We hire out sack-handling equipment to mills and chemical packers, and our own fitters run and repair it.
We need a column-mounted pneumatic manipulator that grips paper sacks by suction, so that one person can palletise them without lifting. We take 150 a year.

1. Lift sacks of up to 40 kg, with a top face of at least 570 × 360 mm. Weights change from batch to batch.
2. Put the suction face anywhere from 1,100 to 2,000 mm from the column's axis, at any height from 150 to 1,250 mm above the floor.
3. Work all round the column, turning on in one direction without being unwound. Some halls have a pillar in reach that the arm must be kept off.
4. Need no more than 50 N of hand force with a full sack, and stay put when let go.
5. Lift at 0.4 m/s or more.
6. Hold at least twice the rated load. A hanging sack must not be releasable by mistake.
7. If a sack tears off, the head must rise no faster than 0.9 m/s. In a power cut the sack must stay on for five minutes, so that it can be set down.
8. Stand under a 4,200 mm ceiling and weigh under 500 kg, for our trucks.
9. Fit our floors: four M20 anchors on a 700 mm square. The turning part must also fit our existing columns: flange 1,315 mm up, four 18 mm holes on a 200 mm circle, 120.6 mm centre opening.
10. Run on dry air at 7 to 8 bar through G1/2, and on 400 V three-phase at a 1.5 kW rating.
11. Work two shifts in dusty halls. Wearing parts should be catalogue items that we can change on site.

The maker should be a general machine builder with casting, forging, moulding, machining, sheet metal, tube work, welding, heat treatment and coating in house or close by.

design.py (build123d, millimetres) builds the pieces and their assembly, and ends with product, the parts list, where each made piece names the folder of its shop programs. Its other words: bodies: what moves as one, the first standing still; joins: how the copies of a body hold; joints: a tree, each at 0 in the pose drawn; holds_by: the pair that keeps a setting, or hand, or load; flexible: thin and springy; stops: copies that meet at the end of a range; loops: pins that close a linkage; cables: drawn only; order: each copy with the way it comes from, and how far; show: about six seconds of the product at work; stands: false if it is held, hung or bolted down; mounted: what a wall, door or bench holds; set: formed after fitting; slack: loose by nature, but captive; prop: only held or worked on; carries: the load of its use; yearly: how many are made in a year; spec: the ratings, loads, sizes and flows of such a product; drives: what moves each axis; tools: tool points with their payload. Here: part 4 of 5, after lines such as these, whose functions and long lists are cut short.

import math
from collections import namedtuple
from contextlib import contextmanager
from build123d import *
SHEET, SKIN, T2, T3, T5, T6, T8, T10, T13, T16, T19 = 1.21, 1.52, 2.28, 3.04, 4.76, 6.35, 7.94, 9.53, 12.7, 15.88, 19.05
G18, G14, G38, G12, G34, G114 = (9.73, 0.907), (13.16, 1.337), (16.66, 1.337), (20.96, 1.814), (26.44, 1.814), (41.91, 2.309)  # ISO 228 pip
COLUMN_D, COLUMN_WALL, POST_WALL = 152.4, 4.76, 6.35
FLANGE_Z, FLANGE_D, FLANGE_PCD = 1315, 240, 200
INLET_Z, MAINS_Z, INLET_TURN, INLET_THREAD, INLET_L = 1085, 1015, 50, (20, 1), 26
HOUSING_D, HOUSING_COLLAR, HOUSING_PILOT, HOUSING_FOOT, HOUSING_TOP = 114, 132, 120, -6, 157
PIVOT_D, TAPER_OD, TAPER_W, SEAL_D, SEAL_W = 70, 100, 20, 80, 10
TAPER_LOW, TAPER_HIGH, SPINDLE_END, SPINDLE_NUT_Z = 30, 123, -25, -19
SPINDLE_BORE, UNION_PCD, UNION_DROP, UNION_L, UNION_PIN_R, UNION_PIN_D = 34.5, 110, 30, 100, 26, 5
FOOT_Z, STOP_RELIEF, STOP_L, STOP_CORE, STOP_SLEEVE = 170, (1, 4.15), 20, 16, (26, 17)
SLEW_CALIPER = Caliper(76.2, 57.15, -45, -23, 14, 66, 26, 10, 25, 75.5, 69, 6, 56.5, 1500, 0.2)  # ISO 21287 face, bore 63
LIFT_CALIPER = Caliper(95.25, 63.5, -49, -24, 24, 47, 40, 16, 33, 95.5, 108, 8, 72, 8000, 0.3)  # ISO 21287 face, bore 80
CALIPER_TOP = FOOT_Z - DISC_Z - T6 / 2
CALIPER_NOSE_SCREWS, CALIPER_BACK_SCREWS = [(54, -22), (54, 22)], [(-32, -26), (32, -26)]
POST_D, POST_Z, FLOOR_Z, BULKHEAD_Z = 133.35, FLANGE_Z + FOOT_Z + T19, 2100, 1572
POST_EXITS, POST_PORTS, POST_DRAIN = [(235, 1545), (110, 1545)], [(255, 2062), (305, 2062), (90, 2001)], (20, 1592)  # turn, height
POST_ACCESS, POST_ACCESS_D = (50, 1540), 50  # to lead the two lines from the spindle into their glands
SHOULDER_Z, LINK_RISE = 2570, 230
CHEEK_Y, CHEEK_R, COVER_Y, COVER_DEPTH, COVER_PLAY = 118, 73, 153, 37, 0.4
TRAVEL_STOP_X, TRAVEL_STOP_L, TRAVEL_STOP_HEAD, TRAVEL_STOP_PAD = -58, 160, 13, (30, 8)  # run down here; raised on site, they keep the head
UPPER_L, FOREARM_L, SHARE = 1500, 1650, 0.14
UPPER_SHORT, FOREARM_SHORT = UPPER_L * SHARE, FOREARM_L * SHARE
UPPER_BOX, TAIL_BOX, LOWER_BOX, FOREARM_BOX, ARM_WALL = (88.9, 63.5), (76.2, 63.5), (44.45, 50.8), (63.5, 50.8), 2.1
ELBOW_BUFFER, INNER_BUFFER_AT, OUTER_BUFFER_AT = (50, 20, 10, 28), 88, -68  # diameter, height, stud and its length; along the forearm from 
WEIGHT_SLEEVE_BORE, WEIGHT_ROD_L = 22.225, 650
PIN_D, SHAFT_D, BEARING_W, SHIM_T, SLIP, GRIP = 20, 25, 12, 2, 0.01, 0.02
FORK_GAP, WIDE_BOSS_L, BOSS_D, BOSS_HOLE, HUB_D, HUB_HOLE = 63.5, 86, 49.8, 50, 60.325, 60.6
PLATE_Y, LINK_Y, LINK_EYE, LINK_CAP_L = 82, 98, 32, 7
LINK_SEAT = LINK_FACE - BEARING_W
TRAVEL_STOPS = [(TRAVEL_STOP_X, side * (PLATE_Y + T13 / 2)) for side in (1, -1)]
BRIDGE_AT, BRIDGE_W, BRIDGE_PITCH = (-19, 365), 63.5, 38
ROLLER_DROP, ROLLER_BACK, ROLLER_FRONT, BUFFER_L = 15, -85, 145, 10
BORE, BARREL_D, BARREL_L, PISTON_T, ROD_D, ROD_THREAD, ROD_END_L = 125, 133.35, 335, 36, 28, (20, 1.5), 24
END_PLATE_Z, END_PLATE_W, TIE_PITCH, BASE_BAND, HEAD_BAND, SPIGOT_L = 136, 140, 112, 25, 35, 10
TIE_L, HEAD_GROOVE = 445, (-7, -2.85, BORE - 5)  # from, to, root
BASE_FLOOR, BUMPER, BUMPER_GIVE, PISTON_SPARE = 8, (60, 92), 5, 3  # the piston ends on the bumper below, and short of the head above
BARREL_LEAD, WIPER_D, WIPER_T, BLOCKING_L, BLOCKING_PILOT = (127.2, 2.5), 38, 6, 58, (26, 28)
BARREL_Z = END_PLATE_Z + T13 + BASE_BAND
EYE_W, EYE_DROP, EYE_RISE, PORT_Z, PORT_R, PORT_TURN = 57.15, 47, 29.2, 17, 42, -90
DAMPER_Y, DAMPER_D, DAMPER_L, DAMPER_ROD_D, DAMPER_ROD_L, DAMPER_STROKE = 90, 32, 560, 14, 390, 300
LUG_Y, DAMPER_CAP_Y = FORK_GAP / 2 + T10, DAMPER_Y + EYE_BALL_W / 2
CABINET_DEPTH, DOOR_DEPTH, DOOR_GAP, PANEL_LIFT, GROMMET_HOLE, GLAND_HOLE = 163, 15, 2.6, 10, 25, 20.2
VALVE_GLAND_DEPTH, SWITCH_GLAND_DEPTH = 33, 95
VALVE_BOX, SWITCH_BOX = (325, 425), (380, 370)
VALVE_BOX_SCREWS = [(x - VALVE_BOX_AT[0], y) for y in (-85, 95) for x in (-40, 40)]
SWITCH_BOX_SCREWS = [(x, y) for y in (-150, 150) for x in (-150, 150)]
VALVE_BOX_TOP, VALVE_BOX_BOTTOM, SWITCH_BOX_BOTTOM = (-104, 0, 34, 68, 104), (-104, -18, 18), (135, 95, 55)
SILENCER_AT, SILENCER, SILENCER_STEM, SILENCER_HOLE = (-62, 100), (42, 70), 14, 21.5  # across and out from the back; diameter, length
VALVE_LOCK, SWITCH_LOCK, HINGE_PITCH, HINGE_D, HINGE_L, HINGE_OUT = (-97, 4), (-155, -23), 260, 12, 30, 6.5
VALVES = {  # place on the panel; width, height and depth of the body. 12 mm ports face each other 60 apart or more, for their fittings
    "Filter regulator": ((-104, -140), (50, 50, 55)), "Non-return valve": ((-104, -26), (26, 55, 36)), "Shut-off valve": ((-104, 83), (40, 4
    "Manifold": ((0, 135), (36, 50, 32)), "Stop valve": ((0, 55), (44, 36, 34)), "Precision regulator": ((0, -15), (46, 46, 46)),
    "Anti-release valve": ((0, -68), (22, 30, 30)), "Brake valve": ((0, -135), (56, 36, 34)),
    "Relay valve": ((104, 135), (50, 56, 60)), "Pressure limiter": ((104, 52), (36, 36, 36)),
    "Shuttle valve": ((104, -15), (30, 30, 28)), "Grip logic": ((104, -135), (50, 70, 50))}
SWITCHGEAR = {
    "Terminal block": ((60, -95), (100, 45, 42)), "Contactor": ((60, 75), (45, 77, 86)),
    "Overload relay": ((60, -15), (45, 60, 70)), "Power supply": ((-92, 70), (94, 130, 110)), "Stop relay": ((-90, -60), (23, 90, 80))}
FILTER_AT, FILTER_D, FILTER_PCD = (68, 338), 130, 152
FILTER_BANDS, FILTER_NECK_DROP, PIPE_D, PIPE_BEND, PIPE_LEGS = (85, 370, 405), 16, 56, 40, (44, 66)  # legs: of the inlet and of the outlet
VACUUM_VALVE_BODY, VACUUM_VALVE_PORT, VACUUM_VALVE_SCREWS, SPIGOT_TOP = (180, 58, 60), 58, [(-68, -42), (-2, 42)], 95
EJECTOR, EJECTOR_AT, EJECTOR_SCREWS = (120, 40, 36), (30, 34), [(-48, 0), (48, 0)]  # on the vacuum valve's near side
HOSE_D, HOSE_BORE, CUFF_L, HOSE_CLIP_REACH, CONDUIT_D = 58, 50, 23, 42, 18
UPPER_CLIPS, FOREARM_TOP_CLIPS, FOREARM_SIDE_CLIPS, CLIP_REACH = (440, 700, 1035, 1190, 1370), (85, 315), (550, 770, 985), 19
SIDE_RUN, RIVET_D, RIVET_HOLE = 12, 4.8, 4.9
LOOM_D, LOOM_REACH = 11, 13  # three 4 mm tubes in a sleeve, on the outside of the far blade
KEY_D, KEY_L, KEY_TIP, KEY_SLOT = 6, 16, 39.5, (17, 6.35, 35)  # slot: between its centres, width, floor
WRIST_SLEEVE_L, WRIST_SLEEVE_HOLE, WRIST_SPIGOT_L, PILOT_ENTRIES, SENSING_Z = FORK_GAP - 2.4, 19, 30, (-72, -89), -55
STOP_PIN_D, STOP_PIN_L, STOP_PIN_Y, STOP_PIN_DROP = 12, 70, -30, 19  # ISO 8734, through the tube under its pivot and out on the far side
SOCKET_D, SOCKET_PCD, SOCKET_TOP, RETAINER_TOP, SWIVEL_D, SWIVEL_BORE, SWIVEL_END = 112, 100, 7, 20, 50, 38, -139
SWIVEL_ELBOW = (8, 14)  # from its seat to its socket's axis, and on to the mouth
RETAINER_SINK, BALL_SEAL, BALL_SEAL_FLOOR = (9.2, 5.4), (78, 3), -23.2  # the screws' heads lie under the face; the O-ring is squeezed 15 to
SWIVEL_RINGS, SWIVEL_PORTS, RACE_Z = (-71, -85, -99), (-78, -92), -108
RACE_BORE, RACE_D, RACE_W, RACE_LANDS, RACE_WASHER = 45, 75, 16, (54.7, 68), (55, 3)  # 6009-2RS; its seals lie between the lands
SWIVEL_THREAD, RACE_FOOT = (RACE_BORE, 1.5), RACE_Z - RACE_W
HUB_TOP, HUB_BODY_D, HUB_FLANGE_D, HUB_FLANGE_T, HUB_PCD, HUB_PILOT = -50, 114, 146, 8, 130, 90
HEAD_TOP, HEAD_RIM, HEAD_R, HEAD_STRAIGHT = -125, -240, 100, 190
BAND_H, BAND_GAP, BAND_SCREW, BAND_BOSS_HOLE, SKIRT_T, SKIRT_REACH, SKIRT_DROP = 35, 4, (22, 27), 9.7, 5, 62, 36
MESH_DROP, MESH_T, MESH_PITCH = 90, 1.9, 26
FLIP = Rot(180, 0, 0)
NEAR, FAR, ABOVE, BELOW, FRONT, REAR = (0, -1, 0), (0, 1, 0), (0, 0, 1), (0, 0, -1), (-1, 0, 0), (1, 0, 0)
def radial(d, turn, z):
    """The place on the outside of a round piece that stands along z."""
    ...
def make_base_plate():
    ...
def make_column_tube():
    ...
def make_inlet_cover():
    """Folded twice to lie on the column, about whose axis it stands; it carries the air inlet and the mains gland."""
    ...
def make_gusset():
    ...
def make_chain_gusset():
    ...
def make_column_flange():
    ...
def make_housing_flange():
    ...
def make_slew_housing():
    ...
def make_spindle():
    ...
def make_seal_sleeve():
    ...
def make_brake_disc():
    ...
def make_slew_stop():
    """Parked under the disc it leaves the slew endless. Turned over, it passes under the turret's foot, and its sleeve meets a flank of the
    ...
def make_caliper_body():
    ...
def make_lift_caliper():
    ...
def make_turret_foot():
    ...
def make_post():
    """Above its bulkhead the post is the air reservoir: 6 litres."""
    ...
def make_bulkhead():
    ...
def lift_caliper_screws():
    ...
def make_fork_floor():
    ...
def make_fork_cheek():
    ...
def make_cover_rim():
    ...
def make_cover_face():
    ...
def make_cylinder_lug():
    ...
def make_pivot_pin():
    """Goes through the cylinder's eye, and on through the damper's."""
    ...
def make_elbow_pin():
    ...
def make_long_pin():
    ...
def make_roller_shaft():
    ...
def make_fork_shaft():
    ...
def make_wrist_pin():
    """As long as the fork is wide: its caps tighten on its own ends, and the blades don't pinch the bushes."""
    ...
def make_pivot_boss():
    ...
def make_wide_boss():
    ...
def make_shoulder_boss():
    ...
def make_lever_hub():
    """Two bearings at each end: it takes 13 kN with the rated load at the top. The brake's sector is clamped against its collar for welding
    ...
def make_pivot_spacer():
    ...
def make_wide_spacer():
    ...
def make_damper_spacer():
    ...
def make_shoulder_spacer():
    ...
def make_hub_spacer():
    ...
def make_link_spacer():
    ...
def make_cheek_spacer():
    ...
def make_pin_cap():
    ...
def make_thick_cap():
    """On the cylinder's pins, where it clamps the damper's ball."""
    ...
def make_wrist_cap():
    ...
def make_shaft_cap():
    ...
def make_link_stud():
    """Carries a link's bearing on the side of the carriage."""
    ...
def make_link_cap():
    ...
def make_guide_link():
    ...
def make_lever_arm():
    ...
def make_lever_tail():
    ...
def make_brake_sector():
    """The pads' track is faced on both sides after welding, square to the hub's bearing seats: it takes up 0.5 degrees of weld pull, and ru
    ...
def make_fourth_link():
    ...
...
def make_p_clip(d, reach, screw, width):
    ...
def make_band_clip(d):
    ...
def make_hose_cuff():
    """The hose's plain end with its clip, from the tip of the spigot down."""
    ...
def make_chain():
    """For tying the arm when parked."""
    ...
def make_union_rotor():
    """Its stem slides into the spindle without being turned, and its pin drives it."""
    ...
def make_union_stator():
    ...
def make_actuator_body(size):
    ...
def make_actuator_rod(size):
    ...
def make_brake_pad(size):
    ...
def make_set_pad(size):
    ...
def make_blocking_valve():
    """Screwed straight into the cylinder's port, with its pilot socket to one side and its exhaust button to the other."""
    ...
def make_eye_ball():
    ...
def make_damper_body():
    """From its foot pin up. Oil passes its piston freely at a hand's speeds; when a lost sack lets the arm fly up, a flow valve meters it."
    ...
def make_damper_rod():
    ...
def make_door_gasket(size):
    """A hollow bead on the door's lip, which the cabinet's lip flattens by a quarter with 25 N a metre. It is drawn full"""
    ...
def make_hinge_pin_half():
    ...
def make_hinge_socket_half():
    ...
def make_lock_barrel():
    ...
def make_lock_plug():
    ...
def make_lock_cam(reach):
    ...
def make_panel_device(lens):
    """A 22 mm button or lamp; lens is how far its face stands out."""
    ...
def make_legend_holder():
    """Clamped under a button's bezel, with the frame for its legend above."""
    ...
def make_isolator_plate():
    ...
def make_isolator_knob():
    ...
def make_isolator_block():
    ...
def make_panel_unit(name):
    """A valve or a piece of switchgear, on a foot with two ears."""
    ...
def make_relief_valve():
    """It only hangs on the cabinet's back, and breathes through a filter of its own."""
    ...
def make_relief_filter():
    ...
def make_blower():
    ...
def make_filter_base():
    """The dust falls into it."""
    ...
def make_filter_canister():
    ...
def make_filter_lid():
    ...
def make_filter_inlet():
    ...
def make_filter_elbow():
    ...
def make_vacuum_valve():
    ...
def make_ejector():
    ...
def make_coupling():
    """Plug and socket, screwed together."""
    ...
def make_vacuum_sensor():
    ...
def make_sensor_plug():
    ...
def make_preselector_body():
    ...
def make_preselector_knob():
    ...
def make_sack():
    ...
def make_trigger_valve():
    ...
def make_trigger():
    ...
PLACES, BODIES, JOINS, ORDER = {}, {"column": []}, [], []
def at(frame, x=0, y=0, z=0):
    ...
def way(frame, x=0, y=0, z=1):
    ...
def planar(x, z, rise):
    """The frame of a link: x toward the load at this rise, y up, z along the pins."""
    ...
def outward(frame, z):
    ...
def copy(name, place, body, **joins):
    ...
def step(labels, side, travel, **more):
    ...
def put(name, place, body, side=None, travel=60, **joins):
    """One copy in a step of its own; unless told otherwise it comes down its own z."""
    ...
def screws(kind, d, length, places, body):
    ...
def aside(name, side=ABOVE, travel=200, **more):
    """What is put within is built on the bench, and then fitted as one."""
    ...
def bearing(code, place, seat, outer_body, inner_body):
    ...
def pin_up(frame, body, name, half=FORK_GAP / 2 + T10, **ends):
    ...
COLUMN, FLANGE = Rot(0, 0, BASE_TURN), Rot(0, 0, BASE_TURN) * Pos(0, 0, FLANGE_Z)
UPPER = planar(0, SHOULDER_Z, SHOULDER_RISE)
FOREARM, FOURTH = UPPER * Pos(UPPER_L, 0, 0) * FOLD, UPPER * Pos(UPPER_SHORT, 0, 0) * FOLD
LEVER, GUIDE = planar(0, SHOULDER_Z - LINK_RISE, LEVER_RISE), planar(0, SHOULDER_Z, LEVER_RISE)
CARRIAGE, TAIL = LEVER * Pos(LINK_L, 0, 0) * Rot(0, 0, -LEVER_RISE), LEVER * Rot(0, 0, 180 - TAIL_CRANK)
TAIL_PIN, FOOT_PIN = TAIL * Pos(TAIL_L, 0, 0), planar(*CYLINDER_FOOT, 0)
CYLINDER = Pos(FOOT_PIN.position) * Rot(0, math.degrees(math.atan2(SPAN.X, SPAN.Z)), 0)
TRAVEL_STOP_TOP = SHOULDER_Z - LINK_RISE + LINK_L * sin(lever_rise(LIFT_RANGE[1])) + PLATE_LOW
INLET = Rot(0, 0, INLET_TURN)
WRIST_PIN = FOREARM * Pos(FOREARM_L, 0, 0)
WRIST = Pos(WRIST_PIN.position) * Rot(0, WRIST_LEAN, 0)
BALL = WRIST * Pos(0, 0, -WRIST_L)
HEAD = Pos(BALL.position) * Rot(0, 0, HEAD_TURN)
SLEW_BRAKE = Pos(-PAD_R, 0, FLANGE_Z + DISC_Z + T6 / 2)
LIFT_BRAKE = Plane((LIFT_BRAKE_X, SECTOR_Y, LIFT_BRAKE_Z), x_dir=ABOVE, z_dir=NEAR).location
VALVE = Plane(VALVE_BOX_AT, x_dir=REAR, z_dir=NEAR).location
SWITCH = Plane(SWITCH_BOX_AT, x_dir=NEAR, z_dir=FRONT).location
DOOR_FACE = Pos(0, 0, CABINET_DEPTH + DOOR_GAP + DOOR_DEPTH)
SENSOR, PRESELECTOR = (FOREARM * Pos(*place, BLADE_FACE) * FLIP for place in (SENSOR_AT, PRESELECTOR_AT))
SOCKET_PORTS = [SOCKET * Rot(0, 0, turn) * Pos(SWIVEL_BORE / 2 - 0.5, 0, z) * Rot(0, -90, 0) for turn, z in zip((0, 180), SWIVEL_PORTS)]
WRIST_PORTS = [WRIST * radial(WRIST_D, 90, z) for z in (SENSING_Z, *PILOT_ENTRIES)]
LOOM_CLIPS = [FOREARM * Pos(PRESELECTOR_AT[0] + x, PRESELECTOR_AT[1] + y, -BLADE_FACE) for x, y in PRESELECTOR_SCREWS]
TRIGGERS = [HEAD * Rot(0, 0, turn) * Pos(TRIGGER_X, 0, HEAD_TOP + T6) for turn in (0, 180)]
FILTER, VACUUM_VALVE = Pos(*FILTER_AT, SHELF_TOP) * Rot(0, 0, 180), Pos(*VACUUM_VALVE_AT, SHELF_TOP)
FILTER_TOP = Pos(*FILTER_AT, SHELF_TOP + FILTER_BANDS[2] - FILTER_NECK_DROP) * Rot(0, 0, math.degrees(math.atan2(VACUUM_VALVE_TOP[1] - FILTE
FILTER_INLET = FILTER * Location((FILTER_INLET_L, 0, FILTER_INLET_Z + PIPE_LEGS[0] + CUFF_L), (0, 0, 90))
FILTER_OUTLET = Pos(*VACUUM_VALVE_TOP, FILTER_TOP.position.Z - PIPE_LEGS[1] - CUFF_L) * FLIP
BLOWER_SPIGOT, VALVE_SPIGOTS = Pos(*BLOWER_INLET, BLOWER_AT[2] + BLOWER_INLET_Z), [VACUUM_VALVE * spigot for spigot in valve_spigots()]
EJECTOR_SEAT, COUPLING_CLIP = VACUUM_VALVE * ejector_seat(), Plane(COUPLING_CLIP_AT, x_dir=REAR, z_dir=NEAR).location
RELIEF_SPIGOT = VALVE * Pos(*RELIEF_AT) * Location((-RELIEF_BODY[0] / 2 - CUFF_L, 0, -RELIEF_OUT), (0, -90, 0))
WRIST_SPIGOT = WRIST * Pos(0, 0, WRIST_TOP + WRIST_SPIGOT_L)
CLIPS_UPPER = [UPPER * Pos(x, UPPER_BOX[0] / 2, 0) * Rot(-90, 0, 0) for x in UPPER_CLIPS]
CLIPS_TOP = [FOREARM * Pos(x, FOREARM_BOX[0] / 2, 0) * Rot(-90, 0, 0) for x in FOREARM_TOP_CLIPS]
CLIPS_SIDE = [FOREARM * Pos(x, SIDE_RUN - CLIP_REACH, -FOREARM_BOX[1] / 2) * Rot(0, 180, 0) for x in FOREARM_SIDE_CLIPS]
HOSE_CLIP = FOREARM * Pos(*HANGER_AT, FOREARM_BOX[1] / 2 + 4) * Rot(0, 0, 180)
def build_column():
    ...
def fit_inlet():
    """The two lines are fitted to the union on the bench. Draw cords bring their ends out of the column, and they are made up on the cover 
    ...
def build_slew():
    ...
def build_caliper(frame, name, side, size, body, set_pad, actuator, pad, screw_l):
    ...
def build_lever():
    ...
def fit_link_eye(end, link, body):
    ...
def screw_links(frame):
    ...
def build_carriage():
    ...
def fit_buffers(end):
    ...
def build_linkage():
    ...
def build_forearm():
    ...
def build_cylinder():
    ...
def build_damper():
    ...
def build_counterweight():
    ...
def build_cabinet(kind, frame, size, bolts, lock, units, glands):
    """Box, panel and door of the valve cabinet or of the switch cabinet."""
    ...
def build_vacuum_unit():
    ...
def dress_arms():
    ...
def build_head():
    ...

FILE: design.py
def build():
    build_column()
    with aside("slew unit", ABOVE, 200):
        build_slew()
    for turn in range(45, 360, 90):
        hole = FLANGE * Rot(0, 0, turn) * Pos(FLANGE_PCD / 2, 0, 0)
        for name, place in (("Bolt M16x55", hole * Pos(0, 0, T16)), ("Washer M16", hole * FLIP * Pos(0, 0, T19)), ("Nut M16", hole * FLIP * Pos(0, 0, T19 + 3))):
            step([copy(name, place, "column")], ABOVE, 0, path=[[60 * v for v in way(place)], [150 * v for v in way(hole, 1, 0, 0)]])
    fit_inlet()
    for turn, z in POST_PORTS:
        put("Fitting G38", radial(POST_D, turn, z), "turret")
    for turn, z in POST_EXITS:
        put("Mains gland", radial(POST_D, turn, z), "turret", travel=20)
    put("Drain plug", radial(POST_D, *POST_DRAIN), "turret")
    put("Access plug", radial(POST_D, *POST_ACCESS), "turret", travel=20, press="Post-1")
    build_caliper(SLEW_BRAKE, "slew pad", FRONT, SLEW_CALIPER, "Caliper body", "Set pad", "Brake actuator", "Brake pad", 80)
    screws("Cap screw", 8, 30, [SLEW_BRAKE * Pos(x, y, CALIPER_TOP + T19) for x, y in CALIPER_NOSE_SCREWS], "turret")
    for place in TRAVEL_STOPS:
        pad = Pos(*place, TRAVEL_STOP_TOP - TRAVEL_STOP_PAD[1])
        screw = copy("Travel stop", pad * Pos(0, 0, -TRAVEL_STOP_HEAD), "turret")
        step([screw, copy("Travel stop pad", pad, "turret", glue=screw)], ABOVE, 110)
        step([copy("Thin nut M16", Pos(*place, FLOOR_Z) * FLIP, "turret")], BELOW, 0, path=[[0, 0, -85], [-120, 0, 0]])
    with aside("lever", ABOVE, 500):
        build_lever()
    shaft = dict(name="Fork shaft", half=CHEEK_Y + T13, cap="Shaft cap", screw=("Bolt", 10, 20))
    pin_up(LEVER, "turret", **shaft)
    build_caliper(LIFT_BRAKE, "lift pad", REAR, LIFT_CALIPER, "Lift caliper", "Lift set pad", "Lift brake actuator", "Lift brake pad", 120)
    screws("Cap screw", 10, 40, [Pos(x, y, FLOOR_Z) * FLIP for x, y in lift_caliper_screws()], "turret")
    with aside("carriage", FRONT, 250):
        build_carriage()
    screw_links(CARRIAGE)
    with aside("linkage", FRONT, 800):
        build_linkage()
    fit_buffers(1)
    for body, hub, eye in zip(("far link", "near link"), outward(GUIDE, LINK_SEAT), outward(CARRIAGE * Pos(0, LINK_RISE, 0), LINK_SEAT)):
        with aside(body, ABOVE, 250):
            link = put("Guide link", hub * Pos(0, 0, LINK_Y - LINK_SEAT), body)
            bearing("6005", hub, link, body, "turret")
            put("Link spacer", hub * FLIP, "turret", travel=15)
            put("Cheek spacer", hub * Pos(0, 0, BEARING_W), "turret", travel=15)
            fit_link_eye(eye, link, body)
    pin_up(UPPER, "turret", **shaft)
    screw_links(CARRIAGE * Pos(0, LINK_RISE, 0))
    put("Carriage bridge", CARRIAGE * Pos(*BRIDGE_AT), "carriage", ABOVE)
    screws("Button screw", 8, 25, [end for place in bridge_screws() for end in outward(CARRIAGE * Pos(*place), PLATE_Y + T13)], "carriage")
    with aside("forearm", FRONT, 150):
        build_forearm()
    for x, body in ((0, "upper arm"), (FOREARM_SHORT, "lower arm")):
        pin_up(FOREARM * Pos(x, 0, 0), body, "Elbow pin", FORK_GAP / 2 + T5)
    for name, end in zip(("far cover", "near cover"), outward(planar(0, SHOULDER_Z, 90), COVER_Y)):
        with aside(name, way(end)):
            put("Cover rim", end * Pos(0, 0, -COVER_DEPTH), "turret", way(end, z=-1), weld=put("Cover face", end, "turret"))
        screws("Button screw", 6, 12, [end * Pos(FLOOR_Z + T19 / 2 - SHOULDER_Z, 0, SKIN)], "turret")
    build_vacuum_unit()
    with aside("cylinder", REAR, 150):
        build_cylinder()
    with aside("damper", REAR, 150):
        build_damper()
    for pin, body in ((FOOT_PIN, "turret"), (TAIL_PIN, "lever")):
        pin_up(pin * Pos(0, 0, (DAMPER_CAP_Y - LUG_Y) / 2), body, "Pivot pin", (DAMPER_CAP_Y + LUG_Y) / 2, cap="Thick cap", screw=("Bolt", 8, 20), thickness=T6)
    build_counterweight()
    build_cabinet("Valve", VALVE, VALVE_BOX, VALVE_BOX_SCREWS, VALVE_LOCK, VALVES, valve_glands())
    build_cabinet("Switch", SWITCH, SWITCH_BOX, SWITCH_BOX_SCREWS, SWITCH_LOCK, SWITCHGEAR, switch_glands())
    dress_arms()
    with aside("head", way(WRIST, z=-1), 120):
        build_head()
    pin_up(WRIST_PIN, "forearm", "Wrist pin", cap="Wrist cap", screw=("Button screw", 6, 12))
    put("Sack", HEAD * Pos(0, 0, HEAD_RIM - SKIRT_DROP), "head", BELOW)


def copies(name, piece):
    return [place * piece for place in PLACES[name]]


build()

if __name__ == "__main__":
    assembly = Compound(children=[
        *copies("Base plate", make_base_plate()),  # Base plate
        *copies("Column tube", make_column_tube()),  # Column tube
        *copies("Chain gusset", make_chain_gusset()),  # Chain gusset
        *copies("Gusset", make_gusset()),  # Gusset
        *copies("Column flange", make_column_flange()),  # Column flange
        *copies("Anchor stud", make_threaded_rod(20, 56)),  # Anchor stud
        *copies("Anchor washer", make_ring(22, 56, 3)),  # Anchor washer
        *copies("Nut M20", make_nut(20)),  # Nut M20
        *copies("Inlet cover", make_inlet_cover()),  # Inlet cover
        *copies("Air inlet", make_air_inlet()),  # Air inlet
        *copies("Inlet nut", make_nut(INLET_THREAD[0], 24, 6)),  # Inlet nut
        *copies("Mains gland", make_fitting(20, 8, 25, 27, 12.4)),  # Mains gland
        *copies("Parking chain", make_chain()),  # Parking chain
        *copies("Slew housing", make_slew_housing()),  # Slew housing
        *copies("Housing flange", make_housing_flange()),  # Housing flange
        *copies("Slew bearing cup", make_taper_cup()),  # Slew bearing cup
        *copies("Slew bearing cone", make_taper_cone()),  # Slew bearing cone
        *copies("Slew seal", make_lip_seal(SEAL_D, TAPER_OD, SEAL_W)),  # Slew seal
        *copies("Brake disc", make_brake_disc()),  # Brake disc
        *copies("Button screw M6x14", make_button_screw(6, 14)),  # Button screw M6x14
        *copies("Slew stop", make_slew_stop()),  # Slew stop
        *copies("Stop sleeve", make_ring(STOP_CORE - 0.3, *STOP_SLEEVE)),  # Stop sleeve
        *copies("Thin nut M10", make_nut(10, 16, 5)),  # Thin nut M10
        *copies("Turret foot", make_turret_foot()),  # Turret foot
        *copies("Spindle", make_spindle()),  # Spindle
        *copies("Cylinder lug", make_cylinder_lug()),  # Cylinder lug
        *copies("Post", make_post()),  # Post
        *copies("Bulkhead", make_bulkhead()),  # Bulkhead
        *copies("Fork floor", make_fork_floor()),  # Fork floor
        *copies("Fork cheek", make_fork_cheek()),  # Fork cheek
        *copies("Cabinet rail", make_cabinet_rail()),  # Cabinet rail
        *copies("Strut", make_strut()),  # Strut
        *copies("Carrier", make_carrier()),  # Carrier
        *copies("Shelf", make_shelf()),  # Shelf
        *copies("Seal sleeve", make_seal_sleeve()),  # Seal sleeve
        *copies("Slew locknut", make_slotted_nut(PIVOT_D, 92, 12)),  # Slew locknut
        *copies("Spring washer", make_spring_washer_washer()),  # Spring washer
        *copies("Ring terminal", make_ring_terminal_terminal()),  # Ring terminal
        *copies("Terminal sleeve", make_ring_terminal_sleeve()),  # Terminal sleeve
        *copies("Cap screw M5x8", make_cap_screw(5, 8)),  # Cap screw M5x8
        *copies("Union spacer", make_ring(5.3, 8, UNION_DROP)),  # Union spacer
        *copies("Union rotor", make_union_rotor()),  # Union rotor
        *copies("Union stator", make_union_stator()),  # Union stator
        *copies("Cap screw M5x40", make_cap_screw(5, 40)),  # Cap screw M5x40
        *copies("Bolt M16x55", make_bolt(16, 55)),  # Bolt M16x55
        *copies("Washer M16", make_ring(*WASHERS[16])),  # Washer M16
        *copies("Nut M16", make_nut(16)),  # Nut M16
        *copies("Fitting G38", make_fitting(G38[0], 8, 19, 24, 10)),  # Fitting G38
        *copies("Drain plug", make_fitting(G14[0], 8, 17, 12, 0)),  # Drain plug
        *copies("Access plug", make_blanking_plug()),  # Access plug
        *copies("Caliper body", make_caliper_body()),  # Caliper body
        *copies("Set pad", make_set_pad(SLEW_CALIPER)),  # Set pad
        *copies("Brake actuator", make_actuator_body(SLEW_CALIPER)),  # Brake actuator
        *copies("Brake actuator rod", make_actuator_rod(SLEW_CALIPER)),  # Brake actuator rod
        *copies("Brake pad", make_brake_pad(SLEW_CALIPER)),  # Brake pad
        *copies("Cap screw M6x80", make_cap_screw(6, 80)),  # Cap screw M6x80
        *copies("Cap screw M8x30", make_cap_screw(8, 30)),  # Cap screw M8x30
        *copies("Travel stop", make_travel_stop()),  # Travel stop
        *copies("Travel stop pad", make_travel_stop_pad()),  # Travel stop pad
        *copies("Thin nut M16", make_nut(16, 24, 8)),  # Thin nut M16
        *copies("Lever hub", make_lever_hub()),  # Lever hub
        *copies("Lever tail", make_lever_tail()),  # Lever tail
        *copies("Brake sector", make_brake_sector()),  # Brake sector
        *copies("Lever arm", make_lever_arm()),  # Lever arm
        *copies("Bearing 6005 outer", make_bearing_outer("6005")),  # Bearing 6005 outer
        *copies("Bearing 6005 inner", make_bearing_inner("6005")),  # Bearing 6005 inner
        *copies("Hub spacer", make_hub_spacer()),  # Hub spacer
        *copies("Cheek spacer", make_cheek_spacer()),  # Cheek spacer
        *copies("Bearing 6004 outer", make_bearing_outer("6004")),  # Bearing 6004 outer
        *copies("Bearing 6004 inner", make_bearing_inner("6004")),  # Bearing 6004 inner
        *copies("Link stud", make_link_stud()),  # Link stud
        *copies("Fork shaft", make_fork_shaft()),  # Fork shaft
        *copies("Shaft cap", make_shaft_cap()),  # Shaft cap
        *copies("Bolt M10x20", make_bolt(10, 20)),  # Bolt M10x20
        *copies("Lift caliper", make_lift_caliper()),  # Lift caliper
        *copies("Lift set pad", make_set_pad(LIFT_CALIPER)),  # Lift set pad
        *copies("Lift brake actuator", make_actuator_body(LIFT_CALIPER)),  # Lift brake actuator
        *copies("Lift brake actuator rod", make_actuator_rod(LIFT_CALIPER)),  # Lift brake actuator rod
        *copies("Lift brake pad", make_brake_pad(LIFT_CALIPER)),  # Lift brake pad
        *copies("Cap screw M8x120", make_cap_screw(8, 120)),  # Cap screw M8x120
        *copies("Cap screw M10x40", make_cap_screw(10, 40)),  # Cap screw M10x40
        *copies("Carriage floor", make_carriage_floor()),  # Carriage floor
        *copies("Carriage plate", make_carriage_plate()),  # Carriage plate
        *copies("Keeper rail", make_keeper_rail()),  # Keeper rail
        *copies("Track", make_track()),  # Track
        *copies("Button screw M6x20", make_button_screw(6, 20)),  # Button screw M6x20
        *copies("Buffer strap", make_buffer_strap()),  # Buffer strap
        *copies("Buffer", make_buffer(20, BUFFER_L, 6, 6)),  # Buffer
        *copies("Cap screw M8x25", make_cap_screw(8, 25)),  # Cap screw M8x25
        *copies("Link cap", make_link_cap()),  # Link cap
        *copies("Bolt M12x40", make_bolt(12, 40)),  # Bolt M12x40
        *copies("Upper tube", make_upper_tube()),  # Upper tube
        *copies("Shoulder doubler", make_shoulder_doubler()),  # Shoulder doubler
        *copies("Tail tube", make_tail_tube()),  # Tail tube
        *copies("Shoulder boss", make_shoulder_boss()),  # Shoulder boss
        *copies("Wide boss", make_wide_boss()),  # Wide boss
        *copies("Weight sleeve", make_weight_sleeve()),  # Weight sleeve
        *copies("Tail end plate", make_tail_end_plate()),  # Tail end plate
        *copies("Elbow cheek", make_elbow_cheek()),  # Elbow cheek
        *copies("Buffer seat", make_buffer_seat()),  # Buffer seat
        *copies("Elbow buffer", make_buffer(*ELBOW_BUFFER)),  # Elbow buffer
        *copies("Shoulder spacer", make_shoulder_spacer()),  # Shoulder spacer
        *copies("Wide spacer", make_wide_spacer()),  # Wide spacer
        *copies("Shim", make_ring(PIN_D + 0.1, 26, SHIM_T)),  # Shim
        *copies("Lower tube", make_lower_tube()),  # Lower tube
        *copies("Roller eye", make_roller_eye()),  # Roller eye
        *copies("Fork packer", make_fork_packer()),  # Fork packer
        *copies("Lower fork blade", make_lower_fork_blade()),  # Lower fork blade
        *copies("Fourth link", make_fourth_link()),  # Fourth link
        *copies("Long pin", make_long_pin()),  # Long pin
        *copies("Pin cap", make_pin_cap()),  # Pin cap
        *copies("Button screw M8x16", make_button_screw(8, 16)),  # Button screw M8x16
        *copies("Roller shaft", make_roller_shaft()),  # Roller shaft
        *copies("Bearing 6204 outer", make_bearing_outer("6204")),  # Bearing 6204 outer
        *copies("Bearing 6204 inner", make_bearing_inner("6204")),  # Bearing 6204 inner
        *copies("Link spacer", make_link_spacer()),  # Link spacer
        *copies("Guide link", make_guide_link()),  # Guide link
        *copies("Carriage bridge", make_carriage_bridge()),  # Carriage bridge
        *copies("Button screw M8x25", make_button_screw(8, 25)),  # Button screw M8x25
        *copies("Forearm tube", make_forearm_tube()),  # Forearm tube
        *copies("Pivot boss", make_pivot_boss()),  # Pivot boss
        *copies("Forearm end plate", make_forearm_end_plate()),  # Forearm end plate
        *copies("Saddle plate", make_saddle_plate()),  # Saddle plate
        *copies("Saddle rivet", make_blind_rivet(RIVET_D, ARM_WALL + T3)),  # Saddle rivet
        *copies("Conduit drum", make_conduit_drum()),  # Conduit drum
        *copies("Wrist fork blade", make_wrist_fork_blade()),  # Wrist fork blade
        *copies("Wrist stop blade", make_wrist_stop_blade()),  # Wrist stop blade
        *copies("Pivot spacer", make_pivot_spacer()),  # Pivot spacer
        *copies("Elbow pin", make_elbow_pin()),  # Elbow pin
        *copies("Cylinder foot plate", make_cylinder_foot_plate()),  # Cylinder foot plate
        *copies("Cylinder leg", make_cylinder_leg()),  # Cylinder leg
        *copies("Breather", make_fitting(G18[0], 6, 13, 14, 6)),  # Breather
        *copies("Cylinder base", make_cylinder_base()),  # Cylinder base
        *copies("Bumper", make_ring(*BUMPER, BASE_BAND + SPIGOT_L - BASE_FLOOR)),  # Bumper
        *copies("Barrel", make_barrel()),  # Barrel

        *copies("Piston", make_piston()),  # Piston
        *copies("Guide ring", make_ring(BORE - 3, BORE - 0.1, 9.7)),  # Guide ring
        *copies("Piston seal", make_piston_seal()),  # Piston seal
        *copies("Piston rod", make_piston_rod()),  # Piston rod
        *copies("Cylinder head", make_cylinder_head()),  # Cylinder head
        *copies("Rod bush", make_ring(ROD_D + 0.03, 32.02, 30)),  # Rod bush
        *copies("Rod seal", make_lip_seal(ROD_D, 36.6, 6)),  # Rod seal
        *copies("Head seal", make_o_ring(120, 3)),  # Head seal
        *copies("Cylinder top plate", make_cylinder_top_plate()),  # Cylinder top plate
        *copies("Rod wiper", make_rod_wiper()),  # Rod wiper
        *copies("Blocking valve", make_blocking_valve()),  # Blocking valve
        *copies("Tie rod", make_threaded_rod(10, TIE_L)),  # Tie rod
        *copies("Nut M10", make_nut(10)),  # Nut M10
        *copies("Rod eye", make_rod_eye()),  # Rod eye
        *copies("Damper", make_damper_body()),  # Damper
        *copies("Damper rod", make_damper_rod()),  # Damper rod
        *copies("Damper ball", make_eye_ball()),  # Damper ball
        *copies("Damper spacer", make_damper_spacer()),  # Damper spacer
        *copies("Pivot pin", make_pivot_pin()),  # Pivot pin
        *copies("Thick cap", make_thick_cap()),  # Thick cap
        *copies("Bolt M8x20", make_bolt(8, 20)),  # Bolt M8x20
        *copies("Cover face", make_cover_face()),  # Cover face
        *copies("Cover rim", make_cover_rim()),  # Cover rim
        *copies("Button screw M6x12", make_button_screw(6, 12)),  # Button screw M6x12
        *copies("Weight rod", make_threaded_rod(20, WEIGHT_ROD_L)),  # Weight rod
        *copies("Weight disc", make_weight_disc()),  # Weight disc
        *copies("Washer M20", make_ring(*WASHERS[20])),  # Washer M20
        *copies("Weight nut", make_locking_nut(20)),  # Weight nut
        *copies("Blower", make_blower()),  # Blower
        *copies("Bolt M8x25", make_bolt(8, 25)),  # Bolt M8x25
        *copies("Hose cuff", make_hose_cuff()),  # Hose cuff
        *copies("Locking nut M8", make_locking_nut(8)),  # Locking nut M8
        *copies("Vacuum valve", make_vacuum_valve()),  # Vacuum valve
        *copies("Vent filter", make_fitting(G34[0], 12, 32, 50, 19)),  # Vent filter
        *copies("Standby ejector", make_ejector()),  # Standby ejector
        *copies("Filter base", make_filter_base()),  # Filter base
        *copies("Filter inlet", make_filter_inlet()),  # Filter inlet
        *copies("Cap screw M6x12", make_cap_screw(6, 12)),  # Cap screw M6x12
        *copies("Filter canister", make_filter_canister()),  # Filter canister
        *copies("Filter lid", make_filter_lid()),  # Filter lid
        *copies("Filter elbow", make_filter_elbow()),  # Filter elbow
        *copies("Filter clip", make_band_clip(PIPE_D)),  # Filter clip
        *copies("Cable coupling", make_coupling()),  # Cable coupling
        *copies("Valve cabinet", make_valve_cabinet()),  # Valve cabinet
        *copies("Valve lip", make_valve_lip()),  # Valve lip
        *copies("Hinge pin half", make_hinge_pin_half()),  # Hinge pin half
        *copies("Grommet", make_grommet()),  # Grommet
        *copies("Exhaust silencer", make_silencer()),  # Exhaust silencer
        *copies("Silencer nut", make_nut(G12[0], 27, 5)),  # Silencer nut
        *copies("Vacuum relief valve", make_relief_valve()),  # Vacuum relief valve
        *copies("Relief filter", make_relief_filter()),  # Relief filter
        *copies("Cap screw M5x10", make_cap_screw(5, 10)),  # Cap screw M5x10
        *copies("Panel spacer", make_ring(8.4, 16, PANEL_LIFT)),  # Panel spacer
        *copies("Valve panel", make_valve_panel()),  # Valve panel
        *copies("Filter regulator", make_panel_unit("Filter regulator")),  # Filter regulator
        *copies("Non-return valve", make_panel_unit("Non-return valve")),  # Non-return valve
        *copies("Manifold", make_panel_unit("Manifold")),  # Manifold
        *copies("Precision regulator", make_panel_unit("Precision regulator")),  # Precision regulator
        *copies("Brake valve", make_panel_unit("Brake valve")),  # Brake valve
        *copies("Shut-off valve", make_panel_unit("Shut-off valve")),  # Shut-off valve
        *copies("Stop valve", make_panel_unit("Stop valve")),  # Stop valve
        *copies("Anti-release valve", make_panel_unit("Anti-release valve")),  # Anti-release valve
        *copies("Pressure limiter", make_panel_unit("Pressure limiter")),  # Pressure limiter
        *copies("Relay valve", make_panel_unit("Relay valve")),  # Relay valve
        *copies("Shuttle valve", make_panel_unit("Shuttle valve")),  # Shuttle valve
        *copies("Grip logic", make_panel_unit("Grip logic")),  # Grip logic
        *copies("Cap screw M5x12", make_cap_screw(5, 12)),  # Cap screw M5x12
        *copies("Valve door", make_valve_door()),  # Valve door
        *copies("Hinge socket half", make_hinge_socket_half()),  # Hinge socket half
        *copies("Valve gasket", make_door_gasket(VALVE_BOX)),  # Valve gasket
        *copies("Valve lock barrel", make_lock_barrel()),  # Valve lock barrel
        *copies("Valve lock plug", make_lock_plug()),  # Valve lock plug
        *copies("Lock nut", make_nut(19, 22, 2.5)),  # Lock nut
        *copies("Valve lock cam", make_lock_cam(50)),  # Valve lock cam
        *copies("Switch cabinet", make_switch_cabinet()),  # Switch cabinet
        *copies("Switch lip", make_switch_lip()),  # Switch lip
        *copies("Grey hinge pin half", make_hinge_pin_half()),  # Grey hinge pin half
        *copies("Earth stud", make_weld_stud(5, 6.5, 12)),  # Earth stud
        *copies("Nut M5", make_nut(5)),  # Nut M5
        *copies("Gland nut", make_nut(20, 26, 6)),  # Gland nut
        *copies("Switch panel", make_switch_panel()),  # Switch panel
        *copies("Terminal block", make_panel_unit("Terminal block")),  # Terminal block
        *copies("Contactor", make_panel_unit("Contactor")),  # Contactor
        *copies("Overload relay", make_panel_unit("Overload relay")),  # Overload relay
        *copies("Power supply", make_panel_unit("Power supply")),  # Power supply
        *copies("Stop relay", make_panel_unit("Stop relay")),  # Stop relay
        *copies("Conduit clip", make_p_clip(CONDUIT_D, CLIP_REACH, 5, 12)),  # Conduit clip
        *copies("Cap screw M8x35", make_cap_screw(8, 35)),  # Cap screw M8x35
        *copies("Switch door", make_switch_door()),  # Switch door
        *copies("Grey hinge socket half", make_hinge_socket_half()),  # Grey hinge socket half
        *copies("Clip stud", make_weld_stud(5, 6.5, 12)),  # Clip stud
        *copies("Switch gasket", make_door_gasket(SWITCH_BOX)),  # Switch gasket
        *copies("Switch lock barrel", make_lock_barrel()),  # Switch lock barrel
        *copies("Switch lock plug", make_lock_plug()),  # Switch lock plug
        *copies("Switch lock cam", make_lock_cam(20)),  # Switch lock cam
        *copies("Isolator plate", make_isolator_plate()),  # Isolator plate
        *copies("Isolator knob", make_isolator_knob()),  # Isolator knob
        *copies("Isolator block", make_isolator_block()),  # Isolator block
        *copies("Pilot lamp", make_panel_device(15)),  # Pilot lamp
        *copies("Warning lamp", make_panel_device(15)),  # Warning lamp
        *copies("Legend holder", make_legend_holder()),  # Legend holder
        *copies("Yellow button", make_panel_device(11)),  # Yellow button
        *copies("Black button", make_panel_device(14)),  # Black button
        *copies("Panel nut", make_nut(22, 26, 2.5)),  # Panel nut
        *copies("Hanger bar", make_hanger_bar()),  # Hanger bar
        *copies("Hose clip", make_p_clip(HOSE_D, HOSE_CLIP_REACH, 6, 16)),  # Hose clip
        *copies("Loom clip", make_p_clip(LOOM_D, LOOM_REACH, 5, 12)),  # Loom clip
        *copies("Clip rivet", make_blind_rivet(RIVET_D, ARM_WALL + 1)),  # Clip rivet
        *copies("Preselector", make_preselector_body()),  # Preselector
        *copies("Preselector knob", make_preselector_knob()),  # Preselector knob
        *copies("Vacuum sensor", make_vacuum_sensor()),  # Vacuum sensor
        *copies("Sensor plug", make_sensor_plug()),  # Sensor plug
        *copies("Cap screw M5x45", make_cap_screw(5, 45)),  # Cap screw M5x45
        *copies("Dial", make_dial()),  # Dial
        *copies("Cap screw M4x10", make_cap_screw(4, 10)),  # Cap screw M4x10
        *copies("Button screw M4x8", make_button_screw(4, 8)),  # Button screw M4x8
        *copies("Head top", make_head_top()),  # Head top
        *copies("Head wall", make_head_wall()),  # Head wall
        *copies("Cross plate", make_cross_plate()),  # Cross plate
        *copies("Rail half", make_rail_half()),  # Rail half
        *copies("Grip stud", make_weld_stud(8, 9, 30)),  # Grip stud
        *copies("Band boss", make_band_boss()),  # Band boss
        *copies("Swivel hub", make_swivel_hub()),  # Swivel hub
        *copies("Swivel bush", make_ring(SWIVEL_D + 0.03, 55.02, 15)),  # Swivel bush
        *copies("Ball socket", make_ball_socket()),  # Ball socket
        *copies("Swivel elbow", make_swivel_elbow()),  # Swivel elbow
        *copies("Fitting M5", make_fitting(5, 4, 8, 14, 2.5)),  # Fitting M5
        *copies("Swivel seal", make_o_ring(46, 2.5)),  # Swivel seal
        *copies("Swivel bearing outer", make_race_outer()),  # Swivel bearing outer
        *copies("Swivel bearing inner", make_ring(RACE_BORE, RACE_LANDS[0], RACE_W)),  # Swivel bearing inner
        *copies("Swivel circlip", make_circlip()),  # Swivel circlip
        *copies("Swivel washer", make_ring(RACE_BORE + 0.1, *RACE_WASHER)),  # Swivel washer
        *copies("Swivel locknut", make_slotted_nut(SWIVEL_THREAD[0], 65, 10)),  # Swivel locknut
        *copies("Cap screw M6x14", make_cap_screw(6, 14)),  # Cap screw M6x14
        *copies("Mesh stud", make_weld_stud(6, 7.5, 12)),  # Mesh stud
        *copies("Mesh spacer", make_standoff(6, 10, MESH_DROP)),  # Mesh spacer
        *copies("Mesh", make_mesh()),  # Mesh
        *copies("Skirt", make_skirt()),  # Skirt
        *copies("Rim band", make_rim_band()),  # Rim band
        *copies("Button screw M5x10", make_button_screw(5, 10)),  # Button screw M5x10
        *copies("Trigger valve", make_trigger_valve()),  # Trigger valve
        *copies("Trigger", make_trigger()),  # Trigger
        *copies("Grip", make_grip()),  # Grip
        *copies("Wrist ball", make_wrist_ball()),  # Wrist ball
        *copies("Ball key", make_dowel(KEY_D, KEY_L)),  # Ball key
        *copies("Lock screw", make_lock_screw()),  # Lock screw
        *copies("Ball retainer", make_ball_retainer()),  # Ball retainer
        *copies("Cap screw M5x20", make_cap_screw(5, 20)),  # Cap screw M5x20
        *copies("Ball seal", make_o_ring(*BALL_SEAL)),  # Ball seal
        *copies("Bellows clip", make_band_clip(HUB_BODY_D + 4)),  # Bellows clip
        *copies("Bellows", make_bellows()),  # Bellows
        *copies("Wrist tube", make_wrist_tube()),  # Wrist tube
        *copies("Wrist sleeve", make_wrist_sleeve()),  # Wrist sleeve
        *copies("Hose spigot", make_hose_spigot()),  # Hose spigot
        *copies("Wrist stop pin", make_dowel(STOP_PIN_D, STOP_PIN_L)),  # Wrist stop pin
        *copies("Wrist bush", make_flanged_bush()),  # Wrist bush
        *copies("Tube gland", make_fitting(8, 3, 10, 13, 4.2)),  # Tube gland
        *copies("Wrist collar", make_wrist_collar()),  # Wrist collar
        *copies("Wrist pin", make_wrist_pin()),  # Wrist pin
        *copies("Wrist cap", make_wrist_cap()),  # Wrist cap
        *copies("Sack", make_sack()),  # Sack
    ])

STEEL, STRONG, DC01, ALLOY, ALUMINIUM = "mild steel S235", "structural steel S355", "steel DC01", "alloy steel 42CrMo4", "aluminium 6061-T6"
DAMPER = f"hydraulic overspeed damper {DAMPER_D} x {DAMPER_STROKE}, ball eyes {PIN_D}, free on the way out and up to 90 mm/s, 5 kN at 115 mm/s on the way in"
DUST_FILTER, LIFT_OFF_HINGE = "vacuum dust filter 130 x 420, 50 mm hose", "weld-on lift-off hinge 12 x 30"
YELLOW, RED, GREY, BLACK, ZINC, HOSE = "#dcc400 paint", "#d42a1c paint", "#c9c9c0 paint", "black plastic", "zinc steel", "#8b8b88 plastic"


def thread(is_male, d, pitch, *ends):
    start, end = ([0, 0, z] if isinstance(z, (int, float)) else z for z in ends)
    return {"male": is_male, "d": d, "pitch": pitch, "from": start, "to": end}


def male(*sizes):
    return thread(True, *sizes)


def female(*sizes):
    return thread(False, *sizes)


def made(folder, material, finish, *threads):
    return {"folder": folder, "material": material, "finish": finish, **({"threads": list(threads)} if threads else {})}


def unit(sold_as, material, finish, grams, *threads):
    return {"bought": sold_as, "material": material, "finish": finish, "grams": grams, **({"threads": list(threads)} if threads else {})}


def hinge(name, base, moves, frame, **more):
    return {"name": name, "type": "hinge", "on": base, "moves": moves, "at": at(frame), "axis": way(frame), **more}


def slide(name, base, moves, point, axis, travel, **more):
    return {"name": name, "type": "slide", "on": base, "moves": moves, "at": point, "axis": list(axis), "range": travel, **more}


def loop(first, second, frame):
    return {"between": [first, second], "at": at(frame), "axis": list(FAR)}


def cable(d, finish, *points):
    """Points are (body, place) or (body, place, direction); without a direction the cable heads from the point before to the one after."""
    places = [Vector(point[1]) for point in points]
    headings = [Vector(point[2]) if len(point) > 2 else (places[min(k + 1, len(places) - 1)] - place).normalized() + (place - places[max(k - 1, 0)]).normalized()
                for k, (point, place) in enumerate(zip(points, places))]
    return {"d": d, "finish": finish, "through": [[point[0], [round(v, 2) for v in place], [round(v, 4) for v in heading.normalized()]]
                                                  for point, place, heading in zip(points, places, headings)]}


def run(body, *places, frame=Pos(0, 0, 0)):
    return [(body, at(frame, *place)) for place in places]


def via(body, frame, place, heading):
    return body, at(frame, *place), way(frame, *heading)


def leaving(frame, body="turret"):
    return body, at(frame), way(frame)


def entering(frame, body="turret"):
    return body, at(frame), way(frame, z=-1)


def barrel(tag):
    """The mouths of a ring terminal's barrel and of its sleeve, with z along its lead."""
    return [tag * Location((RING_TERMINAL_F + x, 0, RING_TERMINAL_BARREL / 2), (0, 90, 0)) for x in (RING_TERMINAL_BARRELL - 0.8, RING_TERMINAL_H + 1)]


def from_tag(tag, body="turret"):
    return [leaving(mouth, body) for mouth in barrel(tag)]


def to_tag(tag, body="turret"):
    return [entering(mouth, body) for mouth in barrel(tag)[::-1]]


def port(name, face, arriving=False, along=0, height=VALVE_GLAND_DEPTH):
    """A port or terminal on one side of a unit in either cabinet."""
    frame, ((x, y), (width, tall, _)) = (VALVE, VALVES[name]) if name in VALVES else (SWITCH, SWITCHGEAR[name])
    u, v = {"top": (0, 1), "bottom": (0, -1), "left": (-1, 0), "right": (1, 0)}[face]
    return via("turret", frame, (x + u * width / 2 + abs(v) * along, y + v * tall / 2 + abs(u) * along, height), (-u, -v, 0) if arriving else (u, v, 0))


def gland(frame, x, side, heading):
    """Both mouths of a grommet or gland in a cabinet's top (side 1) or bottom (-1), for a line that heads up (1) or down (-1)."""
    size, depth, mouths = (VALVE_BOX, VALVE_GLAND_DEPTH, (-6, 6)) if frame is VALVE else (SWITCH_BOX, SWITCH_GLAND_DEPTH, (-10, 29))
    return [via("turret", frame, (x, side * (size[1] / 2 + k), depth), (0, heading, 0)) for k in mouths[::side * heading]]


def in_clips(body, clips, frame):
    return [(body, at(clip, 0, CLIP_REACH, CONDUIT_D / 2 + 1.3), way(frame, 1, 0, 0)) for clip in clips]


def up_the_column(inlet_z, start, side, exit):
    """One line from the inlet cover to the union, with a loop that lets the cover come off, and one from the union up the spindle and out of the post."""
    out, lane = Rot(0, 0, exit[0]), 8
    fixed = [via("column", INLET, (COLUMN_D / 2 + T3 + r, 0, inlet_z), FRONT) for r in start]
    fixed += [via("column", INLET, (r, 20 * side, inlet_z - drop), heading) for r, drop, heading in ((14, 55, BELOW), (-23, 95, FRONT), (-60, 55, ABOVE))]
    fixed += [via("column", INLET, (0, 18 * side, FLANGE_Z + HOUSING_FOOT - UNION_DROP - UNION_L), ABOVE)]
    turning = [via("turret", out, (lane, 0, z), ABOVE) for z in (FLANGE_Z + SPINDLE_END + 14, exit[1] - 42)]
    return fixed, turning + [via("turret", out, (r, 0, exit[1]), REAR) for r in (lane + 44, POST_D / 2 + 28)]


def to_wrist(k, out):
    """A tube from the sleeve's end over the wrist's axis, where its length doesn't change, to its port."""
    lane = 4.5 * (k - 1)
    return [via("forearm", LOOM_CLIPS[1], (20, LOOM_REACH + lane * 0.7, LOOM_D / 2 + 1.3 + 2 * (k == 1)), REAR), *run("wrist", (lane, 64 + 3 * k, 0), frame=WRIST),
            via("wrist", WRIST_PORTS[k], (-22, lane, 36 + 3 * k), REAR), entering(WRIST_PORTS[k] * Pos(0, 0, out), "wrist")]


def to_vacuum_valve(x):
    """Up through the shelf, and into the valve's near side."""
    return [via("turret", VACUUM_VALVE, (x, -76, -T6), ABOVE), via("turret", VACUUM_VALVE, (x, -VACUUM_VALVE_BODY[1] / 2, 40), FAR)]


AIR_IN, AIR_UP = up_the_column(INLET_Z, [-INLET_L], 1, POST_EXITS[0])
MAINS_IN, MAINS_UP = up_the_column(MAINS_Z, [27, -12], -1, POST_EXITS[1])
RESERVOIR_IN, RESERVOIR_OUT, RESERVOIR_STANDBY = (radial(POST_D, *place) for place in POST_PORTS)
CYLINDER_PORT = CYLINDER * Pos(0, 0, BARREL_Z + BARREL_L) * radial(BARREL_D, PORT_TURN, PORT_Z)
DOOR = SWITCH * DOOR_FACE
ROUND_THE_POST = [(52, -96, 1556), (80, -36, 1600), (76, 36, 1700), (58, 76, 1795), (12, 98, 1830)]
RUBBER, TUBING, EARTH = "black rubber", "blue plastic", "#6aa818 plastic"

# Air, 7 to 8 bar, 300 l/min: bulkhead union in the column, rotary union, filter regulator, non-return valve, shut-off valve, reservoir, manifold.
#   Locked shut, the shut-off valve empties the reservoir; the button on the blocking valve then lets the cylinder down.
#   Lift cylinder: relay valve, 12 mm tube, blocking valve in the cylinder's port. The shuttle valve takes the higher pilot pressure, that of the
#     precision regulator (BAR_EMPTY) or that of the preselector (up to BAR_LOADED), which the vacuum sensor lets through; the limiter caps it at BAR_LIMIT.
#     A burst tube slams the blocking valve. The relay's exhaust silencer is throttled to 0.8 m/s downward at the head. Upward, air would only act as a spring,
#     so the damper does it: 115 mm/s at the piston is 0.70 to 0.79 m/s at the head, and a lost sack puts 2.6 kN on it (3.2 kN at BAR_LIMIT).
#   The stop valve feeds the blocking valve's pilot, the brake valve and the grip logic. It vents them without 24 V, and under 6 bar in the reservoir:
#     the cylinder is shut, springs set both brakes, and the sack can't be released. If the sack then comes off, the lift brake holds the arm down.
#     Until then the reservoir keeps the relay working, so a failed supply doesn't leave the loaded pressure under an empty head.
#   Each trigger's valve leaks the air of its 4 mm tube, and shuts when it is squeezed: a cut or loose tube reads as a hand let go.
#     The guard trigger frees both brakes while it is held (brake valve, 6 mm tubes); a sack that is lost sets them again at once.
#     The grip trigger counts only together with it, and must be let go between two orders. The first order grips. The second lets the lift down
#     toward BAR_EMPTY; when it has stayed under 1.8 bar for a second, the anti-release valve passes the order on to the vacuum valve.
#     A set brake would carry the sack as a pallet does, so both the air that holds the second order and the anti-release valve's supply come from the
#     brakes' release line: as the brakes set, the order is lost, the loaded pressure returns, and no air is left to release the sack with.
# Suction: head, filter, vacuum valve, blower. At rest the valve joins the filter to the blower through its check valve; piloted, it joins it to the vent filter.
#   Its third spigot is a branch of the blower's port, so the relief valve, with its own intake filter, guards the blower even when the dust filter is blind.
#   The standby ejector takes its air from the reservoir, and sucks on the filter's side of the check valve.
# 400 V three-phase, 16 A: column gland, slip ring, fused terminal block, isolator, contactor, overload relay, blower (3.3 A).
# 24 V, 1.25 A, from the power supply: stop relay, stop valve (0.2 A) and ejector (0.1 A), both by the vacuum switch's cable and on from there, contactor coil, buttons, lamps.
#   The black stop button drops the stop relay, and so the stop valve; the blower runs on and keeps the sack. The yellow buttons start the blower,
#   stop it (only while the vacuum switch finds no sack) and reset the relay.
#   A power cut, the isolator or an overload drops only the contactor. While the vacuum switch finds a sack, the supply's buffer then keeps the 24 V up (10 W for
#   6 minutes), and the contactor's break contact starts the ejector and the warning lamp's buzzer: the sack stays on, and the operator sets it down as always.
# Earth: the column has a screw under the slew housing, and bare faces between its flanges; the switch cabinet and its door have a stud each, and a lead bonds
#   a stud on the cabinet's back to one on the turret's carrier. Studs and their seats are masked from the coat. The blower has the fourth core of its cable.
#   No lead runs beyond the turret.
# The door's loom stands in an arch 385 long between its clips, and needs 300 with the door right back.
CABLES = [
    cable(HOSE_D, HOSE, leaving(FILTER_INLET), *run("turret", (-180, 345, 2230), (-172, 345, 2400), (-135, 275, 2500), (-195, 195, 2430)),
          *run("carriage", (-440, 150, 2283)), *run("lower arm", (-666, 90, 2217), (-942, 80, 2253), (-1217, 78, 2329), (-1446, 72, 2415)),
          *run("forearm", (-1620, 66, 2432)), ("forearm", at(HOSE_CLIP, 0, HOSE_CLIP_REACH, HOSE_D / 2 + 1.3), way(FOREARM, 1, 0, 0)),
          *run("forearm", (-1822, 68, 2170), (-1836, 70, 1986), (-1871, 65, 1799), (-1965, 45, 1671), (-2079, 10, 1614), (-2190, 0, 1599), (-2303, 0, 1565)),
          entering(WRIST_SPIGOT, "wrist")),
    cable(HOSE_D, HOSE, leaving(FILTER_OUTLET), entering(VALVE_SPIGOTS[0])),
    cable(HOSE_D, HOSE, leaving(VALVE_SPIGOTS[1]), entering(BLOWER_SPIGOT)),
    cable(HOSE_D, HOSE, leaving(VALVE_SPIGOTS[2]), *run("turret", (-385, 248, 1984), (-505, 140, 1954), (-395, 5, 1964)), entering(RELIEF_SPIGOT * Pos(0, 0, 40)), entering(RELIEF_SPIGOT)),
    cable(6, RUBBER, leaving(FILTER_TOP * radial(FILTER_D + 8, -36, -8)), *run("turret", (-16, 324, 2310), (-4, 302, 2215), (-8, 276, 2110)), entering(VACUUM_VALVE * Pos(42, 14, VACUUM_VALVE_BODY[2]))),  # to the vacuum switch
    # Control conduit along the arms, and on to the head
    cable(CONDUIT_D, RUBBER, port("Grip logic", "top", along=-14, height=54), *run("turret", (66, 10, 84), (64, 130, 62), frame=VALVE), *gland(VALVE, VALVE_BOX_TOP[3], 1, 1),
          *run("turret", (98, -100, 2130), (96, -76, 2290), (105, -68, 2400), (172, -64, 2525), (112, -62, 2615)),
          *run("upper arm", (60, 62, -45), (280, 58, -CLIP_REACH), frame=UPPER), *in_clips("upper arm", CLIPS_UPPER, UPPER),
          *run("upper arm", (UPPER_L + 12, 100, -CLIP_REACH), frame=UPPER), *in_clips("forearm", CLIPS_TOP[:1], FOREARM),
          *run("forearm", (210, 56, -CLIP_REACH), frame=FOREARM), *in_clips("forearm", CLIPS_TOP[1:], FOREARM),
          *run("forearm", (344, 12, -48), (372, -50, -50), (430, -50, -48), (490, -18, -44), frame=FOREARM), *in_clips("forearm", CLIPS_SIDE, FOREARM),
          *run("forearm", (1090, -10, -40), frame=FOREARM), via("forearm", SENSOR, (-23, -36, 14), REAR)),
    cable(14, RUBBER, via("forearm", SENSOR, (23, -36, 14), REAR), via("forearm", PRESELECTOR, (-115, -5, 18), REAR)),
    cable(LOOM_D, RUBBER, via("forearm", SENSOR, (25, 13, 20), REAR), *run("forearm", (1272, -40, -42), (1276, -45, 0), (1282, -38, 40), (1308, -4, 50), frame=FOREARM),
          *(via("forearm", clip, (x, LOOM_REACH, LOOM_D / 2 + 1.3), REAR) for clip, x in zip(LOOM_CLIPS, (0, 20)))),
    cable(4, RUBBER, *to_wrist(0, 14)),
    *[cable(4, RUBBER, *to_wrist(k + 1, 13), entering(WRIST_PORTS[k + 1] * Pos(0, 0, -4), "wrist"), via("wrist", WRIST, (side * 4, 6, entry - 24), BELOW),
            via("wrist", BALL, (side * 5, 0, 0), BELOW), via("socket", elbow, (SWIVEL_ELBOW[1], 0, SWIVEL_ELBOW[0]), FRONT))
      for k, (side, entry, elbow) in enumerate(zip((1, -1), PILOT_ENTRIES, SOCKET_PORTS))],
    *[cable(4, RUBBER, via("head", HEAD * radial(HUB_BODY_D, turn, z), (0, 0, 14), ABOVE), via("head", valve, (-12, 0, 4), REAR))
      for turn, z, valve in zip((180, 0), SWIVEL_PORTS, TRIGGERS[::-1])],
    # Air supply and lift cylinder
    cable(12, TUBING, *AIR_IN),
    cable(12, RUBBER, *AIR_UP, *gland(VALVE, VALVE_BOX_BOTTOM[0], -1, 1), port("Filter regulator", "bottom", True)),
    cable(12, TUBING, port("Filter regulator", "top"), port("Non-return valve", "bottom", True)),
    cable(12, TUBING, port("Non-return valve", "top"), port("Shut-off valve", "bottom", True)),
    cable(12, RUBBER, port("Shut-off valve", "top"), *gland(VALVE, VALVE_BOX_TOP[0], 1, 1), *run("turret", (-62, -140, 2064)), via("turret", RESERVOIR_IN, (0, 0, 24), BELOW)),
    cable(12, RUBBER, via("turret", RESERVOIR_OUT, (0, 0, 24), ABOVE), *run("turret", (45, -128, 2058)), *gland(VALVE, VALVE_BOX_TOP[1], 1, -1), port("Manifold", "top", True)),
    cable(12, TUBING, port("Manifold", "right"), port("Relay valve", "left", True)),
    cable(12, RUBBER, via("turret", RESERVOIR_STANDBY, (0, 0, 24), ABOVE), entering(EJECTOR_SEAT * Pos(-EJECTOR_SEAT.position.X, 0, EJECTOR[2]))),
    cable(12, TUBING, port("Relay valve", "bottom", along=-14, height=68), *run("turret", (76, 30, 104), (10, -60, 128), (-52, -140, 110), frame=VALVE),
          entering(VALVE * silencer_port() * Pos(0, 0, -SILENCER_STEM) * FLIP)),
    cable(12, RUBBER, port("Relay valve", "top"), *gland(VALVE, VALVE_BOX_TOP[4], 1, 1), *run("turret", (150, -172, 2070), (215, -200, 2082)), via("barrel", CYLINDER_PORT, (0, 0, BLOCKING_L), BELOW)),
    # Pilot lines and brakes
    *[cable(d, TUBING, port(*start), port(*end, True)) for d, start, end in (
        (6, ("Manifold", "bottom"), ("Stop valve", "top")), (4, ("Precision regulator", "right"), ("Shuttle valve", "left")),
        (4, ("Shuttle valve", "top"), ("Pressure limiter", "bottom")), (4, ("Pressure limiter", "top"), ("Relay valve", "bottom")),
        (4, ("Grip logic", "top"), ("Shuttle valve", "bottom")), (4, ("Grip logic", "left"), ("Brake valve", "right")),
        (4, ("Brake valve", "top"), ("Anti-release valve", "bottom")))],
    cable(4, TUBING, port("Brake valve", "right", along=-10, height=46), port("Grip logic", "left", True, -10, 46)),
    cable(4, TUBING, port("Manifold", "left"), *run("turret", (-56, 100, 38), (-56, 20, 36), frame=VALVE), port("Precision regulator", "left", True)),
    cable(6, TUBING, port("Stop valve", "left", height=44), *run("turret", (-62, 20, 48), (-62, -100, 40), frame=VALVE), port("Brake valve", "left", True)),
    cable(6, TUBING, port("Stop valve", "right", along=-10, height=44), *run("turret", (52, 10, 48), (50, -80, 48), frame=VALVE), port("Grip logic", "left", True, 24, 48)),
    cable(4, TUBING, port("Relay valve", "left", along=-20, height=26), *run("turret", (58, 85, 26), (52, -40, 26), frame=VALVE), port("Anti-release valve", "right", True, 8)),
    cable(4, TUBING, port("Anti-release valve", "right", along=-8, height=40), *run("turret", (48, -104, 36), frame=VALVE), port("Grip logic", "left", True, 12)),
    cable(4, RUBBER, port("Stop valve", "right", along=10, height=44), *run("turret", (46, 100, 46), (42, 165, 42), frame=VALVE), *gland(VALVE, VALVE_BOX_TOP[2] + 5, 1, 1),
          *run("turret", (78, -146, 2066), (135, -118, 2096)), via("barrel", CYLINDER_PORT, (0, -BLOCKING_PILOT[0], BLOCKING_PILOT[1]), FAR)),
    cable(6, RUBBER, port("Brake valve", "bottom", along=VALVE_BOX_BOTTOM[1]), *gland(VALVE, VALVE_BOX_BOTTOM[1], -1, -1), *run("turret", (-60, -112, 1520), (-135, -80, 1505)),
          via("turret", SLEW_BRAKE, (0, 3.5 - SLEW_CALIPER.actuator_w / 2, CALIPER_TOP + 50), FAR)),

    cable(6, RUBBER, port("Brake valve", "top", along=20, height=46), *run("turret", (36, -60, 62), (34, 110, 60), frame=VALVE), *gland(VALVE, VALVE_BOX_TOP[2] - 3, 1, 1),
          *run("turret", (72, -100, 2072), (96, -50, 2125)), via("turret", LIFT_BRAKE, (0, 3.5 - LIFT_CALIPER.actuator_w / 2, CALIPER_TOP + 50), FAR)),
    cable(6, RUBBER, port("Grip logic", "left", along=-22), *gland(VALVE, VALVE_BOX_BOTTOM[2] + 4, -1, -1), *run("turret", *((x, y, z + 16) for x, y, z in ROUND_THE_POST), (-48, 104, 1820), (-118, 106, 1820), (-165, 122, 1858)),
          *to_vacuum_valve(-68)),
